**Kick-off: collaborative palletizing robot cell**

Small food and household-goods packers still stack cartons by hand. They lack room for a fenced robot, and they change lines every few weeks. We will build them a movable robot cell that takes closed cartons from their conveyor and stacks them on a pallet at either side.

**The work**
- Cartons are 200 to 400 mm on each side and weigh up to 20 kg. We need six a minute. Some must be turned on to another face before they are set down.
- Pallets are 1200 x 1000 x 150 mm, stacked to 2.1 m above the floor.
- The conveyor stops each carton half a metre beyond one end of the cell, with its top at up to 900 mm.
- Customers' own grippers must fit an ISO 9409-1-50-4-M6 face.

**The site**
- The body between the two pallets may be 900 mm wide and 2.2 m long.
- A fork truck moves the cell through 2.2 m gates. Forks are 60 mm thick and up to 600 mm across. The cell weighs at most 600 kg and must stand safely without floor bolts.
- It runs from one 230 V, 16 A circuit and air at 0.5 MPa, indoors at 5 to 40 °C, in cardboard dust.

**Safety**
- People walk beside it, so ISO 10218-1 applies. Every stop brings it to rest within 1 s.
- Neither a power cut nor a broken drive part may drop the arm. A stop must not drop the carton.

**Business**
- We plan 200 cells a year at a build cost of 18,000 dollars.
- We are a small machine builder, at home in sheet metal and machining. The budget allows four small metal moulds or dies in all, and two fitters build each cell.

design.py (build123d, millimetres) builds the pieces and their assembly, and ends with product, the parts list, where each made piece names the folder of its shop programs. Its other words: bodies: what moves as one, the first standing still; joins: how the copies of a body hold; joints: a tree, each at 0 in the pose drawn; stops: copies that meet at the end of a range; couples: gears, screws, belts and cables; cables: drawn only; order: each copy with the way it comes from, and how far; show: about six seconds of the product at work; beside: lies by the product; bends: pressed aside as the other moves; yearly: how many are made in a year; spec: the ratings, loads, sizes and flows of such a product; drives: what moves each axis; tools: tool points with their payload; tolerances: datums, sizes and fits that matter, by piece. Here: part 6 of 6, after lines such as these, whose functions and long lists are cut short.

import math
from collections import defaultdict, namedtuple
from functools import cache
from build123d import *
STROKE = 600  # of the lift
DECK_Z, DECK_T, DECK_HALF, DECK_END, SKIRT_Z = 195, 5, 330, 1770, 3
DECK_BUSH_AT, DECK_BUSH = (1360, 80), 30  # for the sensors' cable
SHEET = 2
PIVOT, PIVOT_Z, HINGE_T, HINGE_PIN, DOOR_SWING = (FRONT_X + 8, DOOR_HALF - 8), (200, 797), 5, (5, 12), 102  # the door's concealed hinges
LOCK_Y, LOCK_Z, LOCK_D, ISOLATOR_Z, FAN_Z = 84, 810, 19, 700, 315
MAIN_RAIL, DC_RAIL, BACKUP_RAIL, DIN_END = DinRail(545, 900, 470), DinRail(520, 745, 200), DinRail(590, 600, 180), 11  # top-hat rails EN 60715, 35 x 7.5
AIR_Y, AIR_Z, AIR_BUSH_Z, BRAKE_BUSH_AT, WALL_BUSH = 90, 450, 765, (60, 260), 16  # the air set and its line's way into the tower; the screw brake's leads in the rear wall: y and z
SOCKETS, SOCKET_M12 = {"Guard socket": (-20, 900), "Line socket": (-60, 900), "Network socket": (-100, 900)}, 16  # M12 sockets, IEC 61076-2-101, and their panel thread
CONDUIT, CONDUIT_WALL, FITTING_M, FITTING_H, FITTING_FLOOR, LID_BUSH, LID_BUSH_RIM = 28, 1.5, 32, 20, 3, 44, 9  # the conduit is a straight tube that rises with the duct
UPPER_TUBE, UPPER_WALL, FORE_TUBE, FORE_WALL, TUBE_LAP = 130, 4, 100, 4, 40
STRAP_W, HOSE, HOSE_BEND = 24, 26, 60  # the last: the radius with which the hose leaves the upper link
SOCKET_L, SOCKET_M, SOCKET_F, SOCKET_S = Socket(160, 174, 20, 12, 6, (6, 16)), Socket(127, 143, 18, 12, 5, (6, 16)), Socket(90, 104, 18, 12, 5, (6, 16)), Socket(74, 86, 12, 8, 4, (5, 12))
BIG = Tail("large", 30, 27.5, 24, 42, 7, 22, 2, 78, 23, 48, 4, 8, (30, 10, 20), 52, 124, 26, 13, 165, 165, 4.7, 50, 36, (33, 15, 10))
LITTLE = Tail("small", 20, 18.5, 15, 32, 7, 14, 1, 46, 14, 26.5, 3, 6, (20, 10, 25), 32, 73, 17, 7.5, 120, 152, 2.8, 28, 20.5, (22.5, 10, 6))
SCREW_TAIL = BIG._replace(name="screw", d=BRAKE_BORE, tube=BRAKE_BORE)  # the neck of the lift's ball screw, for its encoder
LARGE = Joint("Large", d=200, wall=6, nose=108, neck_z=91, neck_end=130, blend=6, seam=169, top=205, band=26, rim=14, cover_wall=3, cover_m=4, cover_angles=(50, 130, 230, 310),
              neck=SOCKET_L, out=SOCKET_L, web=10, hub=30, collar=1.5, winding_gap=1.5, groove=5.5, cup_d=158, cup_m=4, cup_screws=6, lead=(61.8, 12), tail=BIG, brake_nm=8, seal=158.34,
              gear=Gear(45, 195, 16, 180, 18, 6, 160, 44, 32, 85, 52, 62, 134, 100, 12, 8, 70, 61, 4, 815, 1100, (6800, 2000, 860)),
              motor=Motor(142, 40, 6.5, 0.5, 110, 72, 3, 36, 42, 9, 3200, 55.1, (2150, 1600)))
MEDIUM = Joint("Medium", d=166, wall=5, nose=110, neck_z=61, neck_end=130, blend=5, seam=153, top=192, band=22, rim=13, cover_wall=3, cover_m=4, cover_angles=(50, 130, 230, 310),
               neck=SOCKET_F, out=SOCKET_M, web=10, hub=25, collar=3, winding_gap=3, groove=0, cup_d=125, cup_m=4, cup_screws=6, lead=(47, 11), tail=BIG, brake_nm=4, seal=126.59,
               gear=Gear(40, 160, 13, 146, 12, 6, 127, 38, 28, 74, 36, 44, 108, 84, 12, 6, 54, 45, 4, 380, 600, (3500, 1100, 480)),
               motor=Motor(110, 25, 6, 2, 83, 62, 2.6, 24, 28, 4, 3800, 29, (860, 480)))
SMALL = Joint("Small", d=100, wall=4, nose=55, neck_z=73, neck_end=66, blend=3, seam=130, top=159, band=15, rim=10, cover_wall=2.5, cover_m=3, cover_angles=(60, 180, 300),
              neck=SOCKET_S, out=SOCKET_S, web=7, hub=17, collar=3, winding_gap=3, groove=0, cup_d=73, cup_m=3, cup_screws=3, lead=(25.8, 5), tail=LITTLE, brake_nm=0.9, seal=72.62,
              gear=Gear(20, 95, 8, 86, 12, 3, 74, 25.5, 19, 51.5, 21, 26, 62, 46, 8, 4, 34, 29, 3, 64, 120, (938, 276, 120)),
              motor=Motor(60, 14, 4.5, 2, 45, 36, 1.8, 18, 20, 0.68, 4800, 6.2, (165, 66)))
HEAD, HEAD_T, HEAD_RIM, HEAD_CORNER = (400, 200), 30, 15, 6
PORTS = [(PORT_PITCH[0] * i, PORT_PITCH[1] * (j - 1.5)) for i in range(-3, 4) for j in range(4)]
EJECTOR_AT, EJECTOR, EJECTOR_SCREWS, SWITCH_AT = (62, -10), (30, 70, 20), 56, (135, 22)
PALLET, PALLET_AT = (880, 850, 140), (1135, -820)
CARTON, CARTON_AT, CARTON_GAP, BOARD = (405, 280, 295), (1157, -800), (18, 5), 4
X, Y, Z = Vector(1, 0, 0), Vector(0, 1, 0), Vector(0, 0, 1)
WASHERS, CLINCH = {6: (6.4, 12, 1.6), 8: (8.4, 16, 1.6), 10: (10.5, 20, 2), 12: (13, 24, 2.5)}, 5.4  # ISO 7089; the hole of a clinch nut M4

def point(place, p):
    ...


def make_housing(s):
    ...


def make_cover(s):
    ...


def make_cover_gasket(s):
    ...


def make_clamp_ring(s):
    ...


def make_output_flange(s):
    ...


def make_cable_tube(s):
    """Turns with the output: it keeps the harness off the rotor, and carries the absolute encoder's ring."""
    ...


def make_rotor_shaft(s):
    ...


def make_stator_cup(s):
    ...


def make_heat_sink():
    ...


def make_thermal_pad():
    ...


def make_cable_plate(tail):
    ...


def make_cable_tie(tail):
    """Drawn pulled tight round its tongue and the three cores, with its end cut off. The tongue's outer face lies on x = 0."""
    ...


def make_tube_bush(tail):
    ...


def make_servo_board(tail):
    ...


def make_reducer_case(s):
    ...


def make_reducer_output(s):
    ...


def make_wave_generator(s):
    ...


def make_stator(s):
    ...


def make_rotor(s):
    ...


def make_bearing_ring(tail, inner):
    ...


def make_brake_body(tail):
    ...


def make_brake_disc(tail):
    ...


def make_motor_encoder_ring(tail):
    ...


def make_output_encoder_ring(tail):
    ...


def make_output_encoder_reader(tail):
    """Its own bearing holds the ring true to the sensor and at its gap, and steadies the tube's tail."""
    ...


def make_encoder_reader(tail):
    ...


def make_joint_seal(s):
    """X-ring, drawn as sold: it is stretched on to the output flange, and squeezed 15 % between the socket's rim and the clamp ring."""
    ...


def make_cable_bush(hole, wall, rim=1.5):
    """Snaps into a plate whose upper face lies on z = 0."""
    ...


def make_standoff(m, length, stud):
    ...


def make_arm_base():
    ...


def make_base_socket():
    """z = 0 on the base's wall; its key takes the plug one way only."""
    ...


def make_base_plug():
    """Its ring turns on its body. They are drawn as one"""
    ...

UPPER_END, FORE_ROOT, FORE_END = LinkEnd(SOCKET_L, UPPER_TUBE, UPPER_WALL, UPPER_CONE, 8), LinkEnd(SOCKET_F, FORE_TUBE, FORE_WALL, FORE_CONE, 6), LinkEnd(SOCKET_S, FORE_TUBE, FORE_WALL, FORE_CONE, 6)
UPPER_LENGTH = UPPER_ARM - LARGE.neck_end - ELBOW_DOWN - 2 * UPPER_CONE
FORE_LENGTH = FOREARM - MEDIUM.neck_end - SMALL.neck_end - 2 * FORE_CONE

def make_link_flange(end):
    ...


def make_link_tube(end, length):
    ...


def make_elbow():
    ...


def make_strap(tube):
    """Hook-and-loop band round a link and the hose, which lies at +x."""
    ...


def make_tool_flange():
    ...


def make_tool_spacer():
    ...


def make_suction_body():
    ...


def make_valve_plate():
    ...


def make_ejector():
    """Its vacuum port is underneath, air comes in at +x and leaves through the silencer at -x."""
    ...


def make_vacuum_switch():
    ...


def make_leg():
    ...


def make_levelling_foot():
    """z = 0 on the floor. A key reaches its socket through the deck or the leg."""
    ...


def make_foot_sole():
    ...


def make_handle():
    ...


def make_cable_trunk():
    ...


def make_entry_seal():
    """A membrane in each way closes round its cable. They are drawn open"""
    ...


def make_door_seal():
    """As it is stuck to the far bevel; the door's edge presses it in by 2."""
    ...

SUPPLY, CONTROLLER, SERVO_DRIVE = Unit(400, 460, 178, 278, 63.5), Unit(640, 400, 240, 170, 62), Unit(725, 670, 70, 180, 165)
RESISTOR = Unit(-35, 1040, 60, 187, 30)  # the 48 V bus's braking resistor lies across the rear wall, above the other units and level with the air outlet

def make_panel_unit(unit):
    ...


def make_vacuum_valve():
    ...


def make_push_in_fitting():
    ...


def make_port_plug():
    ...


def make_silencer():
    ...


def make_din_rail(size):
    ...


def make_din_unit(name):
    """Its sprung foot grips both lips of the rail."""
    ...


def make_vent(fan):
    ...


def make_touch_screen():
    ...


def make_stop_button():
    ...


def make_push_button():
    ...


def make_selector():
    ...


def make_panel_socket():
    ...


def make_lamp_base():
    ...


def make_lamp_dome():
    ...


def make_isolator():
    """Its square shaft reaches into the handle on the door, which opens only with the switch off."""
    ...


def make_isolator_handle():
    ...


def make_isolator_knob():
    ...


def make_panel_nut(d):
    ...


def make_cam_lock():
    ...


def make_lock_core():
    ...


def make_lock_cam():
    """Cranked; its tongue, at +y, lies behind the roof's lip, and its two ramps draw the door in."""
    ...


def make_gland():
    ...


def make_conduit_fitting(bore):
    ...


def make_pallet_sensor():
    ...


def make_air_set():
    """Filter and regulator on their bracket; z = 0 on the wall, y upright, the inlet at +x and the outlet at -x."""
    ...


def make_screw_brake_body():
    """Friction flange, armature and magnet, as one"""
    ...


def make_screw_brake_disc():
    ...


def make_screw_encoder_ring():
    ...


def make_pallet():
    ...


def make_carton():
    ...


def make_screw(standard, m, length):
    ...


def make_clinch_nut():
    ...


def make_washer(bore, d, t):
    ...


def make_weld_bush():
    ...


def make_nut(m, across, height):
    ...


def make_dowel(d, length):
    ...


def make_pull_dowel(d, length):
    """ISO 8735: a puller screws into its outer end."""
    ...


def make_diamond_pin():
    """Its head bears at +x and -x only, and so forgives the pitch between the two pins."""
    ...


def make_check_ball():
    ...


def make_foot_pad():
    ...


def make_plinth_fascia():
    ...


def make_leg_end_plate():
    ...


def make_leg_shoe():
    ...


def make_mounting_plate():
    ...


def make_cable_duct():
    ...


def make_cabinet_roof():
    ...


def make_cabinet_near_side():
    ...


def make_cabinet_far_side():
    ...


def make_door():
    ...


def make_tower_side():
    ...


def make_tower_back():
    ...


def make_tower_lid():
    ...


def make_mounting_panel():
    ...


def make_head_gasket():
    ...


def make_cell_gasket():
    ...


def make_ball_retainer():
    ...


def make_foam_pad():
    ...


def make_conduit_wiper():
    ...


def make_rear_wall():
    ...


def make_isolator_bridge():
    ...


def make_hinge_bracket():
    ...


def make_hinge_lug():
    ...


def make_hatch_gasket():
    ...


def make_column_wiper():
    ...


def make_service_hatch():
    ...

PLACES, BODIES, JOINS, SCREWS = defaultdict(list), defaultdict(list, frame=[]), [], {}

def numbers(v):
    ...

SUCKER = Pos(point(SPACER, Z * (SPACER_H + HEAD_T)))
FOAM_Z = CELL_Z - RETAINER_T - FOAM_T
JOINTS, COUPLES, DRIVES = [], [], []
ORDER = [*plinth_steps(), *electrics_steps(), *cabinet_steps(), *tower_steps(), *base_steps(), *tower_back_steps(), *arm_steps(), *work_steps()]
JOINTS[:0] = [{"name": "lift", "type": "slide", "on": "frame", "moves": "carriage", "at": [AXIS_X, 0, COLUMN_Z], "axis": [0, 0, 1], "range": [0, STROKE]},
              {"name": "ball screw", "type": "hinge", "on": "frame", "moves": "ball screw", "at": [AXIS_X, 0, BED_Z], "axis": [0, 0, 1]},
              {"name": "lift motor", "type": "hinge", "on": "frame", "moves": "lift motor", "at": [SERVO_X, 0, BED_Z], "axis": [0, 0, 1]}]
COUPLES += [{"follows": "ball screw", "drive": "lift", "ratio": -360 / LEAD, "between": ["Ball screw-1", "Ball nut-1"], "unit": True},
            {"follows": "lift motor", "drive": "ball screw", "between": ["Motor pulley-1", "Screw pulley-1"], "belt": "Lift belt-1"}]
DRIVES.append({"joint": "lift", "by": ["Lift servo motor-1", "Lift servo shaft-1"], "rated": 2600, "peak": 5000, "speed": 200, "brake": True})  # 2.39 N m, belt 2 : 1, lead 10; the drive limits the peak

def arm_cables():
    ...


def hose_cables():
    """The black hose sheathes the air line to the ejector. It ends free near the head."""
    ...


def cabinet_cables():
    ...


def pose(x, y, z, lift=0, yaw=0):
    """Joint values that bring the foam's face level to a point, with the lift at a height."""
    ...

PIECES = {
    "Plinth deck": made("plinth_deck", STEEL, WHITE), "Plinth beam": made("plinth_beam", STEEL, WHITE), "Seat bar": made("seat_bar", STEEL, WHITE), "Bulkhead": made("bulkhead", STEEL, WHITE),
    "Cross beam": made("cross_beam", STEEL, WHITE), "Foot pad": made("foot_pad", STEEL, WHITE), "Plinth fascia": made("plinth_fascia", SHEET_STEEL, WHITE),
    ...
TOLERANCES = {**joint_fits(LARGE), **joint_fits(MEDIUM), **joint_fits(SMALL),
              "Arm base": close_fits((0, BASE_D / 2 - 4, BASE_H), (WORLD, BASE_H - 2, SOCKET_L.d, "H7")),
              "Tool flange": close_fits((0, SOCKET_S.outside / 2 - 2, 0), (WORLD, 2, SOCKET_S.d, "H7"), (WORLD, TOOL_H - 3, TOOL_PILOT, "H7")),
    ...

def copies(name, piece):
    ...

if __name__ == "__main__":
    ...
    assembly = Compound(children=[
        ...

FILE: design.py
        *copies("Screw brake body", make_screw_brake_body()),  # Screw brake body
        *copies("Screw brake disc", make_screw_brake_disc()),  # Screw brake disc
        *copies("Cap screw M5x55", make_screw("ISO4762", 5, 55)),  # Cap screw M5x55
        *copies("Standoff M4x30", make_standoff(4, 30, BIG.stud)),  # Standoff M4x30
        *copies("Screw encoder ring", make_screw_encoder_ring()),  # Screw encoder ring
        *copies("Screw encoder reader", make_encoder_reader(SCREW_TAIL)),  # Screw encoder reader
        *copies("Cap screw M4x6", make_screw("ISO4762", 4, 6)),  # Cap screw M4x6
        *copies("Wall bush", make_cable_bush(WALL_BUSH, SHEET)),  # Wall bush
        *copies("Levelling foot", make_levelling_foot()),  # Levelling foot
        *copies("Foot sole", make_foot_sole()),  # Foot sole
        *copies("Foot lock nut", make_nut(16, 24, 14.8)),  # Foot lock nut
        *copies("Panel nut M18", make_panel_nut(18)),  # Panel nut M18
        *copies("Pallet sensor", make_pallet_sensor()),  # Pallet sensor
        *copies("Deck bush", make_cable_bush(DECK_BUSH, DECK_T)),  # Deck bush
        *copies("Plinth fascia", make_plinth_fascia()),  # Plinth fascia
        *copies("Button screw M5x10", make_screw("ISO7380", 5, 10)),  # Button screw M5x10
        *copies("Support leg", make_leg()),  # Support leg
        *copies("Leg end plate", make_leg_end_plate()),  # Leg end plate
        *copies("Leg foot pad", make_foot_pad()),  # Leg foot pad
        *copies("Leg shoe", make_leg_shoe()),  # Leg shoe
        *copies("Cap screw M8x16", make_screw("ISO4762", 8, 16)),  # Cap screw M8x16
        *copies("Washer M10", make_washer(*WASHERS[10])),  # Washer M10
        *copies("Cap screw M10x20", make_screw("ISO4762", 10, 20)),  # Cap screw M10x20
        *copies("Mounting panel", make_mounting_panel()),  # Mounting panel
        *copies("Clinch nut", make_clinch_nut()),  # Clinch nut
        *copies("DIN rail 470", make_din_rail(MAIN_RAIL)),  # DIN rail 470
        *copies("Terminal strip", make_din_unit("Terminal strip")),  # Terminal strip
        *copies("Circuit breaker", make_din_unit("Circuit breaker")),  # Circuit breaker
        *copies("Contactor", make_din_unit("Contactor")),  # Contactor
        *copies("Safety relay", make_din_unit("Safety relay")),  # Safety relay
        *copies("Control supply", make_din_unit("Control supply")),  # Control supply
        *copies("PLC", make_din_unit("PLC")),  # PLC
        *copies("Button screw M4x8", make_screw("ISO7380", 4, 8)),  # Button screw M4x8
        *copies("DIN rail 200", make_din_rail(DC_RAIL)),  # DIN rail 200
        *copies("Safe rail fuse", make_din_unit("Safe rail fuse")),  # Safe rail fuse
        *copies("DC contactor", make_din_unit("DC contactor")),  # DC contactor
        *copies("Logic rail fuse", make_din_unit("Logic rail fuse")),  # Logic rail fuse
        *copies("DIN rail 180", make_din_rail(BACKUP_RAIL)),  # DIN rail 180
        *copies("Backup supply", make_din_unit("Backup supply")),  # Backup supply
        *copies("Logic converter", make_din_unit("Logic converter")),  # Logic converter
        *copies("Arm power supply", make_panel_unit(SUPPLY)),  # Arm power supply
        *copies("Robot controller", make_panel_unit(CONTROLLER)),  # Robot controller
        *copies("Braking resistor", make_panel_unit(RESISTOR)),  # Braking resistor
        *copies("Lift servo drive", make_panel_unit(SERVO_DRIVE)),  # Lift servo drive
        *copies("Push-in fitting", make_push_in_fitting()),  # Push-in fitting
        *copies("Port plug", make_port_plug()),  # Port plug
        *copies("Silencer", make_silencer()),  # Silencer
        *copies("Vacuum valve", make_vacuum_valve()),  # Vacuum valve
        *copies("Cap screw M4x30", make_screw("ISO4762", 4, 30)),  # Cap screw M4x30
        *copies("Button screw M5x8", make_screw("ISO7380", 5, 8)),  # Button screw M5x8
        *copies("Cabinet roof", make_cabinet_roof()),  # Cabinet roof
        *copies("Cabinet near side", make_cabinet_near_side()),  # Cabinet near side
        *copies("Cabinet far side", make_cabinet_far_side()),  # Cabinet far side
        *copies("Rear wall", make_rear_wall()),  # Rear wall
        *copies("Isolator bridge", make_isolator_bridge()),  # Isolator bridge
        *copies("Cable trunk", make_cable_trunk()),  # Cable trunk
        *copies("Hinge bracket", make_hinge_bracket()),  # Hinge bracket
        *copies("Weld bush", make_weld_bush()),  # Weld bush
        *copies("Entry seal", make_entry_seal()),  # Entry seal
        *copies("Door seal", make_door_seal()),  # Door seal
        *copies("Hatch gasket", make_hatch_gasket()),  # Hatch gasket
        *copies("Outlet filter", make_vent(fan=False)),  # Outlet filter
        *copies("Main isolator", make_isolator()),  # Main isolator
        *copies("Touch screen", make_touch_screen()),  # Touch screen
        *copies("Button screw M3x6", make_screw("ISO7380", 3, 6)),  # Button screw M3x6
        *copies("Emergency stop button", make_stop_button()),  # Emergency stop button
        *copies("Panel nut M22", make_panel_nut(22)),  # Panel nut M22
        *copies("Push button", make_push_button()),  # Push button
        *copies("Signal lamp base", make_lamp_base()),  # Signal lamp base
        *copies("Signal lamp dome", make_lamp_dome()),  # Signal lamp dome
        *copies("Button screw M5x12", make_screw("ISO7380", 5, 12)),  # Button screw M5x12
        *copies("Door", make_door()),  # Door
        *copies("Hinge lug", make_hinge_lug()),  # Hinge lug
        *copies("Filter fan", make_vent(fan=True)),  # Filter fan
        *copies("Button screw M4x8, nylon patch", make_screw("ISO7380", 4, 8)),  # Button screw M4x8, nylon patch
        *copies("Isolator handle", make_isolator_handle()),  # Isolator handle
        *copies("Isolator knob", make_isolator_knob()),  # Isolator knob
        *copies("Door lock", make_cam_lock()),  # Door lock
        *copies("Door lock core", make_lock_core()),  # Door lock core
        *copies("Door lock cam", make_lock_cam()),  # Door lock cam
        *copies("Panel nut M19", make_panel_nut(LOCK_D)),  # Panel nut M19
        *copies("Button screw M4x8, thread lock", make_screw("ISO7380", 4, 8)),  # Button screw M4x8, thread lock
        *copies("Hinge pin", make_dowel(*HINGE_PIN)),  # Hinge pin
        *copies("Service hatch", make_service_hatch()),  # Service hatch
        *copies("Hatch handle", make_handle()),  # Hatch handle
        *copies("Button screw M4x10", make_screw("ISO7380", 4, 10)),  # Button screw M4x10
        *copies("Tower back", make_tower_back()),  # Tower back
        *copies("Air filter regulator", make_air_set()),  # Air filter regulator
        *copies("Cable gland", make_gland()),  # Cable gland
        *copies("Panel nut M20", make_panel_nut(20)),  # Panel nut M20
        *copies("Guard socket", make_panel_socket()),  # Guard socket
        *copies("Line socket", make_panel_socket()),  # Line socket
        *copies("Network socket", make_panel_socket()),  # Network socket
        *copies("Panel nut M16", make_panel_nut(SOCKET_M12)),  # Panel nut M16
        *copies("Brake release button", make_push_button()),  # Brake release button
        *copies("Brake selector", make_selector()),  # Brake selector

        *copies("Tower side", make_tower_side()),  # Tower side
        *copies("Tower lid", make_tower_lid()),  # Tower lid
        *copies("Column wiper", make_column_wiper()),  # Column wiper
        *copies("Conduit wiper", make_conduit_wiper()),  # Conduit wiper
        *copies("Lid bush", make_cable_bush(LID_BUSH, SHEET, LID_BUSH_RIM)),  # Lid bush
        *copies("Mounting plate", make_mounting_plate()),  # Mounting plate
        *copies("Base dowel", make_dowel(8, 24)),  # Base dowel
        *copies("Diamond pin", make_diamond_pin()),  # Diamond pin
        *copies("Cable duct", make_cable_duct()),  # Cable duct
        *copies("Hose fitting", make_conduit_fitting(HOSE + 0.6)),  # Hose fitting
        *copies("Cap screw M12x25, thread lock", make_screw("ISO4762", 12, 25)),  # Cap screw M12x25, thread lock
        *copies("Arm base", make_arm_base()),  # Arm base
        *copies("Cap screw M12x35, thread lock", make_screw("ISO4762", 12, 35)),  # Cap screw M12x35, thread lock
        *copies("Base socket", make_base_socket()),  # Base socket
        *copies("Button screw M5x10, thread lock", make_screw("ISO7380", 5, 10)),  # Button screw M5x10, thread lock
        *copies("Base plug", make_base_plug()),  # Base plug
        *copies("Large reducer case", make_reducer_case(LARGE)),  # Large reducer case
        *copies("Large reducer output", make_reducer_output(LARGE)),  # Large reducer output
        *copies("Large wave generator", make_wave_generator(LARGE)),  # Large wave generator
        *copies("Large rotor shaft", make_rotor_shaft(LARGE)),  # Large rotor shaft
        *copies("Large motor rotor", make_rotor(LARGE)),  # Large motor rotor
        *copies("Large motor stator", make_stator(LARGE)),  # Large motor stator
        *copies("Large stator cup", make_stator_cup(LARGE)),  # Large stator cup
        *copies("Large output flange", make_output_flange(LARGE)),  # Large output flange
        *copies("Large cable tube", make_cable_tube(LARGE)),  # Large cable tube
        *copies("Large tail bearing inner ring", make_bearing_ring(BIG, inner=True)),  # Large tail bearing inner ring
        *copies("Large tail bearing outer ring", make_bearing_ring(BIG, inner=False)),  # Large tail bearing outer ring
        *copies("Large brake body", make_brake_body(LARGE.tail)),  # Large brake body
        *copies("Large brake disc", make_brake_disc(LARGE.tail)),  # Large brake disc
        *copies("Large motor encoder ring", make_motor_encoder_ring(BIG)),  # Large motor encoder ring
        *copies("Large motor encoder reader", make_encoder_reader(BIG)),  # Large motor encoder reader
        *copies("Large output encoder ring", make_output_encoder_ring(BIG)),  # Large output encoder ring
        *copies("Large output encoder reader", make_output_encoder_reader(BIG)),  # Large output encoder reader
        *copies("Large joint seal", make_joint_seal(LARGE)),  # Large joint seal
        *copies("Cap screw M4x35, thread lock", make_screw("ISO4762", 4, 35)),  # Cap screw M4x35, thread lock
        *copies("Cap screw M4x70, thread lock", make_screw("ISO4762", 4, 70)),  # Cap screw M4x70, thread lock
        *copies("Standoff M4x10", make_standoff(4, 10, BIG.stud)),  # Standoff M4x10
        *copies("Cap screw M8x25, thread lock", make_screw("ISO4762", 8, 25)),  # Cap screw M8x25, thread lock
        *copies("Heat sink", make_heat_sink()),  # Heat sink
        *copies("Thermal pad", make_thermal_pad()),  # Thermal pad
        *copies("Cap screw M4x40, thread lock", make_screw("ISO4762", 4, 40)),  # Cap screw M4x40, thread lock
        *copies("Large cable plate", make_cable_plate(BIG)),  # Large cable plate
        *copies("Large cable tie", make_cable_tie(BIG)),  # Large cable tie
        *copies("Large tube bush", make_tube_bush(BIG)),  # Large tube bush
        *copies("Large servo board", make_servo_board(BIG)),  # Large servo board
        *copies("Standoff M4x20", make_standoff(4, 20, BIG.stud)),  # Standoff M4x20
        *copies("Set screw M3x3, thread lock", make_screw("ISO4026", 3, 3)),  # Set screw M3x3, thread lock
        *copies("Cap screw M4x12, thread lock", make_screw("ISO4762", 4, 12)),  # Cap screw M4x12, thread lock
        *copies("Large joint housing", make_housing(LARGE)),  # Large joint housing
        *copies("Large clamp ring", make_clamp_ring(LARGE)),  # Large clamp ring
        *copies("Cap screw M6x35, thread lock", make_screw("ISO4762", 6, 35)),  # Cap screw M6x35, thread lock
        *copies("Large cover gasket", make_cover_gasket(LARGE)),  # Large cover gasket
        *copies("Large joint cover", make_cover(LARGE)),  # Large joint cover
        *copies("Cap screw M4x30, nylon patch", make_screw("ISO4762", 4, 30)),  # Cap screw M4x30, nylon patch
        *copies("Cap screw M4x50, nylon patch", make_screw("ISO4762", 4, 50)),  # Cap screw M4x50, nylon patch
        *copies("Medium reducer case", make_reducer_case(MEDIUM)),  # Medium reducer case
        *copies("Medium reducer output", make_reducer_output(MEDIUM)),  # Medium reducer output
        *copies("Medium wave generator", make_wave_generator(MEDIUM)),  # Medium wave generator
        *copies("Medium rotor shaft", make_rotor_shaft(MEDIUM)),  # Medium rotor shaft
        *copies("Medium motor rotor", make_rotor(MEDIUM)),  # Medium motor rotor
        *copies("Medium motor stator", make_stator(MEDIUM)),  # Medium motor stator
        *copies("Medium stator cup", make_stator_cup(MEDIUM)),  # Medium stator cup
        *copies("Medium output flange", make_output_flange(MEDIUM)),  # Medium output flange
        *copies("Medium cable tube", make_cable_tube(MEDIUM)),  # Medium cable tube
        *copies("Medium brake body", make_brake_body(MEDIUM.tail)),  # Medium brake body
        *copies("Medium brake disc", make_brake_disc(MEDIUM.tail)),  # Medium brake disc
        *copies("Medium joint seal", make_joint_seal(MEDIUM)),  # Medium joint seal
        *copies("Cap screw M4x30, thread lock", make_screw("ISO4762", 4, 30)),  # Cap screw M4x30, thread lock
        *copies("Cap screw M4x60, thread lock", make_screw("ISO4762", 4, 60)),  # Cap screw M4x60, thread lock
        *copies("Cap screw M6x20, thread lock", make_screw("ISO4762", 6, 20)),  # Cap screw M6x20, thread lock
        *copies("Medium joint housing", make_housing(MEDIUM)),  # Medium joint housing
        *copies("Medium clamp ring", make_clamp_ring(MEDIUM)),  # Medium clamp ring
        *copies("Cap screw M6x30, thread lock", make_screw("ISO4762", 6, 30)),  # Cap screw M6x30, thread lock
        *copies("Medium cover gasket", make_cover_gasket(MEDIUM)),  # Medium cover gasket
        *copies("Medium joint cover", make_cover(MEDIUM)),  # Medium joint cover
        *copies("Small reducer case", make_reducer_case(SMALL)),  # Small reducer case
        *copies("Small reducer output", make_reducer_output(SMALL)),  # Small reducer output
        *copies("Small wave generator", make_wave_generator(SMALL)),  # Small wave generator
        *copies("Small rotor shaft", make_rotor_shaft(SMALL)),  # Small rotor shaft
        *copies("Small motor rotor", make_rotor(SMALL)),  # Small motor rotor
        *copies("Small motor stator", make_stator(SMALL)),  # Small motor stator
        *copies("Small stator cup", make_stator_cup(SMALL)),  # Small stator cup
        *copies("Small output flange", make_output_flange(SMALL)),  # Small output flange
        *copies("Small cable tube", make_cable_tube(SMALL)),  # Small cable tube
        *copies("Small tail bearing inner ring", make_bearing_ring(LITTLE, inner=True)),  # Small tail bearing inner ring
        *copies("Small tail bearing outer ring", make_bearing_ring(LITTLE, inner=False)),  # Small tail bearing outer ring
        *copies("Small brake body", make_brake_body(SMALL.tail)),  # Small brake body
        *copies("Small brake disc", make_brake_disc(SMALL.tail)),  # Small brake disc
        *copies("Small motor encoder ring", make_motor_encoder_ring(LITTLE)),  # Small motor encoder ring
        *copies("Small motor encoder reader", make_encoder_reader(LITTLE)),  # Small motor encoder reader
        *copies("Small output encoder ring", make_output_encoder_ring(LITTLE)),  # Small output encoder ring
        *copies("Small output encoder reader", make_output_encoder_reader(LITTLE)),  # Small output encoder reader
        *copies("Small joint seal", make_joint_seal(SMALL)),  # Small joint seal
        *copies("Cap screw M3x20, thread lock", make_screw("ISO4762", 3, 20)),  # Cap screw M3x20, thread lock
        *copies("Cap screw M3x45, thread lock", make_screw("ISO4762", 3, 45)),  # Cap screw M3x45, thread lock
        *copies("Standoff M3x20", make_standoff(3, 20, LITTLE.stud)),  # Standoff M3x20
        *copies("Standoff M3x10", make_standoff(3, 10, LITTLE.stud)),  # Standoff M3x10
        *copies("Small cable plate", make_cable_plate(LITTLE)),  # Small cable plate
        *copies("Small cable tie", make_cable_tie(LITTLE)),  # Small cable tie
        *copies("Small tube bush", make_tube_bush(LITTLE)),  # Small tube bush
        *copies("Small servo board", make_servo_board(LITTLE)),  # Small servo board
        *copies("Standoff M3x25", make_standoff(3, 25, LITTLE.stud)),  # Standoff M3x25
        *copies("Cap screw M3x12, thread lock", make_screw("ISO4762", 3, 12)),  # Cap screw M3x12, thread lock
        *copies("Small joint housing", make_housing(SMALL)),  # Small joint housing
        *copies("Small clamp ring", make_clamp_ring(SMALL)),  # Small clamp ring
        *copies("Small cover gasket", make_cover_gasket(SMALL)),  # Small cover gasket
        *copies("Small joint cover", make_cover(SMALL)),  # Small joint cover
        *copies("Cap screw M3x25, nylon patch", make_screw("ISO4762", 3, 25)),  # Cap screw M3x25, nylon patch
        *copies("Cap screw M3x40, nylon patch", make_screw("ISO4762", 3, 40)),  # Cap screw M3x40, nylon patch
        *copies("Upper arm tube", make_link_tube(UPPER_END, UPPER_LENGTH)),  # Upper arm tube
        *copies("Upper arm flange", make_link_flange(UPPER_END)),  # Upper arm flange
        *copies("Countersunk screw M5x10, thread lock", make_screw("ISO10642", 5, 10)),  # Countersunk screw M5x10, thread lock
        *copies("Elbow", make_elbow()),  # Elbow
        *copies("Pull dowel 6x16", make_pull_dowel(*SOCKET_L.pin)),  # Pull dowel 6x16
        *copies("Countersunk screw M6x16, thread lock", make_screw("ISO10642", 6, 16)),  # Countersunk screw M6x16, thread lock
        *copies("Forearm tube", make_link_tube(FORE_ROOT, FORE_LENGTH)),  # Forearm tube
        *copies("Forearm root flange", make_link_flange(FORE_ROOT)),  # Forearm root flange
        *copies("Forearm wrist flange", make_link_flange(FORE_END)),  # Forearm wrist flange
        *copies("Countersunk screw M5x16, thread lock", make_screw("ISO10642", 5, 16)),  # Countersunk screw M5x16, thread lock
        *copies("Pull dowel 5x12", make_pull_dowel(*SOCKET_S.pin)),  # Pull dowel 5x12
        *copies("Countersunk screw M4x12, thread lock", make_screw("ISO10642", 4, 12)),  # Countersunk screw M4x12, thread lock
        *copies("Tool flange", make_tool_flange()),  # Tool flange
        *copies("Tool spacer", make_tool_spacer()),  # Tool spacer
        *copies("Tool dowel", make_dowel(6, 12)),  # Tool dowel
        *copies("Ball retainer", make_ball_retainer()),  # Ball retainer
        *copies("Foam pad", make_foam_pad()),  # Foam pad
        *copies("Suction body", make_suction_body()),  # Suction body
        *copies("Head gasket", make_head_gasket()),  # Head gasket
        *copies("Valve plate", make_valve_plate()),  # Valve plate
        *copies("Cell gasket", make_cell_gasket()),  # Cell gasket
        *copies("Check ball", make_check_ball()),  # Check ball
        *copies("Button screw M4x20, thread lock", make_screw("ISO7380", 4, 20)),  # Button screw M4x20, thread lock
        *copies("Vacuum ejector", make_ejector()),  # Vacuum ejector
        *copies("Cap screw M4x22, thread lock", make_screw("ISO4762", 4, 22)),  # Cap screw M4x22, thread lock
        *copies("Vacuum switch", make_vacuum_switch()),  # Vacuum switch
        *copies("Upper arm hose strap", make_strap(UPPER_TUBE)),  # Upper arm hose strap
        *copies("Forearm hose strap", make_strap(FORE_TUBE)),  # Forearm hose strap
        *copies("Pallet", make_pallet()),  # Pallet
        *copies("Carton", make_carton()),  # Carton
    ])

PICK, STACK_Z = (2350, 0), PALLET[2] + 3 * CARTON[2]  # where the conveyor stops a carton; top of the third layer
PLACE = (CARTON_AT[0] + (CARTON[0] + CARTON_GAP[0]) / 2, CARTON_AT[1] - CARTON[1] - CARTON_GAP[1])

product = {
    "name": "Collaborative palletizing robot arm on a lifting column",
    "yearly": 200,
    "pieces": PIECES,
    "bodies": dict(BODIES),
    "joins": JOINS,
    "joints": JOINTS,
    "stops": [{"joint": "lift", "at": 0, "between": ["Column foot plate-1", "Lower buffer-1"]}, {"joint": "lift", "at": STROKE, "between": ["Ball nut-1", "Stop ring-1"]},
              {"joint": "door", "at": 0, "between": ["Door-1", "Cabinet roof-1"]}, {"joint": "door", "at": DOOR_SWING, "between": ["Door-1", "Cabinet far side-1"]}],
    "bends": [["Door seal-2", "Door-1"]],
    "couples": COUPLES,
    "drives": DRIVES,
    # 20 kg hang under the level head: at full reach, with hose and cables, that asks about 770 N m of J2, 330 of J3 and 47 of J4, all within their lasting torques.
    "tools": [{"on": "Foam pad-1", "at": numbers(point(SUCKER, Z * FOAM_Z)), "payload_kg": 20}],
    # Supply rails
    #   230 V, 16 A: cord, main isolator, breaker C16 with 30 mA trip; on through two contactors in series to the arm's supply and the lift's drive, and direct to the control supply.
    #   Earth (green) goes from the terminal strip, by a wire each, to panel, deck, cabinet, door, hatch and the tower's four covers. The cord goes on to the site's fixed wiring.
    #   48 V bus, 45 A and 62 A for 3 s: arm power supply, two DC contactors in series, electronic fuse and brake chopper in the controller, energy chain, conduit, base connector,
    #     then in 6 mm2 from lug to lug on the boards of J1, J2 and J3. The controller shares this power between the axes, and slows a move that would ask more.
    #     From 54 V on, its chopper puts what the axes return into the braking resistor, whose thermal switch stops the cell.
    #   48 V to the wrist, 15 A: fuse on J3's board, then in 1.5 mm2 with XT30 plugs to J4, J5 and J6.
    #   48 V safe rail, 2 A: arm power supply, fuse, a second pole of each DC contactor, then beside CAN in the link lead to every board. It alone feeds the brakes and the gate drivers.
    #   48 V logic rail, 1 A: converter, fuse, then in the link lead to every board, for its processor, encoders and CAN and for the vacuum switch. No stop opens it.
    #   24 V, 10 A: control supply to the PLC, safety relay, screen, fan, lamps, valve and pallet sensors, through the relay to the lift's two brakes (1.5 A), and through the backup supply
    #     to the controller and the converter. Its battery keeps these two, and one open brake, for about 20 minutes without mains.
    # J1 to J6: motor, brake (opened at 48 V, then pulsed down to 24 V), motor encoder and output encoder (5 V) each have a lead to the joint's servo board.
    #   Motor currents, lasting and peak: J1 and J2 52 and 70 A, J3 29 and 45 A (screw terminals, 85 A); J4 to J6 6.2 and 11.4 A (plug, 18 A).
    # Lift: the motor's power and brake (orange) and encoder (grey), and the screw's brake and encoder, go to the lift servo drive, which the controller leads over EtherCAT.
    #   The drive closes both brakes whenever the lift stands, and at once if the two encoders disagree. It keeps the column 10 short of each stop by the motor's absolute encoder.
    # Stops are of category 1 (IEC 60204-1). The stop button's two contacts go to the safety relay, and so does a scanner or light curtain on the guard socket. The relay tells the controller at once,
    #   the lift drive's torque and its brakes' supply, whatever the controller does. The valve stays as it was, so the carton is held, and the boards stay awake.
    #   After a protective stop the relay closes again by itself and the cycle goes on; after the stop button it takes the reset button.
    # Brake release without drive power (ISO 10218-1, 5.13): the selector on the tower's back names one axis, and while the button beside it is held, the converter feeds the safe rail, and the backup supply
    #   the lift's brakes. That way is closed only while both DC contactors are open, so the bus stays dead. The axis opens its brake and shorts its motor, so that it yields to a hand and sinks only slowly.
    # The other push buttons, lamps, screen, valve and pallet sensors end on the PLC, as does the line socket (carton at the pick point, conveyor handshake); the network socket ends on the controller.
    #   The vacuum switch plugs into a lead from J6's board.
    # Air, 0.5 MPa, stays out of the cabinet: regulator and valve on the tower's back (outlet B is plugged, the exhausts have silencers), energy chain, conduit, duct, hose, ejector.
    "cables": [*cabinet_cables(), *arm_cables(), *hose_cables()],
    "order": ORDER,
    "show": [{"move": pose(*PICK, 1150), "seconds": 1}, {"move": pose(*PICK, 900), "seconds": 0.6}, {"move": pose(*PICK, 1400, 350), "seconds": 1.2},
             {"move": pose(*PLACE, 1400, 350, -180), "seconds": 1.4}, {"move": pose(*PLACE, STACK_Z, 0, -180), "seconds": 1.2},
             {"move": pose(*PLACE, 1500, 200, -180) | {"J5": 25}, "seconds": 0.8}, {"move": dict.fromkeys(pose(*PICK, 900), 0), "seconds": 1.2}],
    "beside": ["Pallet-1"],
    "tolerances": TOLERANCES,
    "spec": {"grams": 500000, "volts": 230, "watts": 3000, "mates": [["Tool flange-1", "PCD 50"]],
             "flows": [{"of": "air", "bar": 0.6, "in": numbers(point(SUCKER, Vector(*PORTS[0], FOAM_Z + 3))), "out": numbers(point(SUCKER, Vector(*EJECTOR_AT, HEAD_T - 3))), "bore": 1.5}]},
}
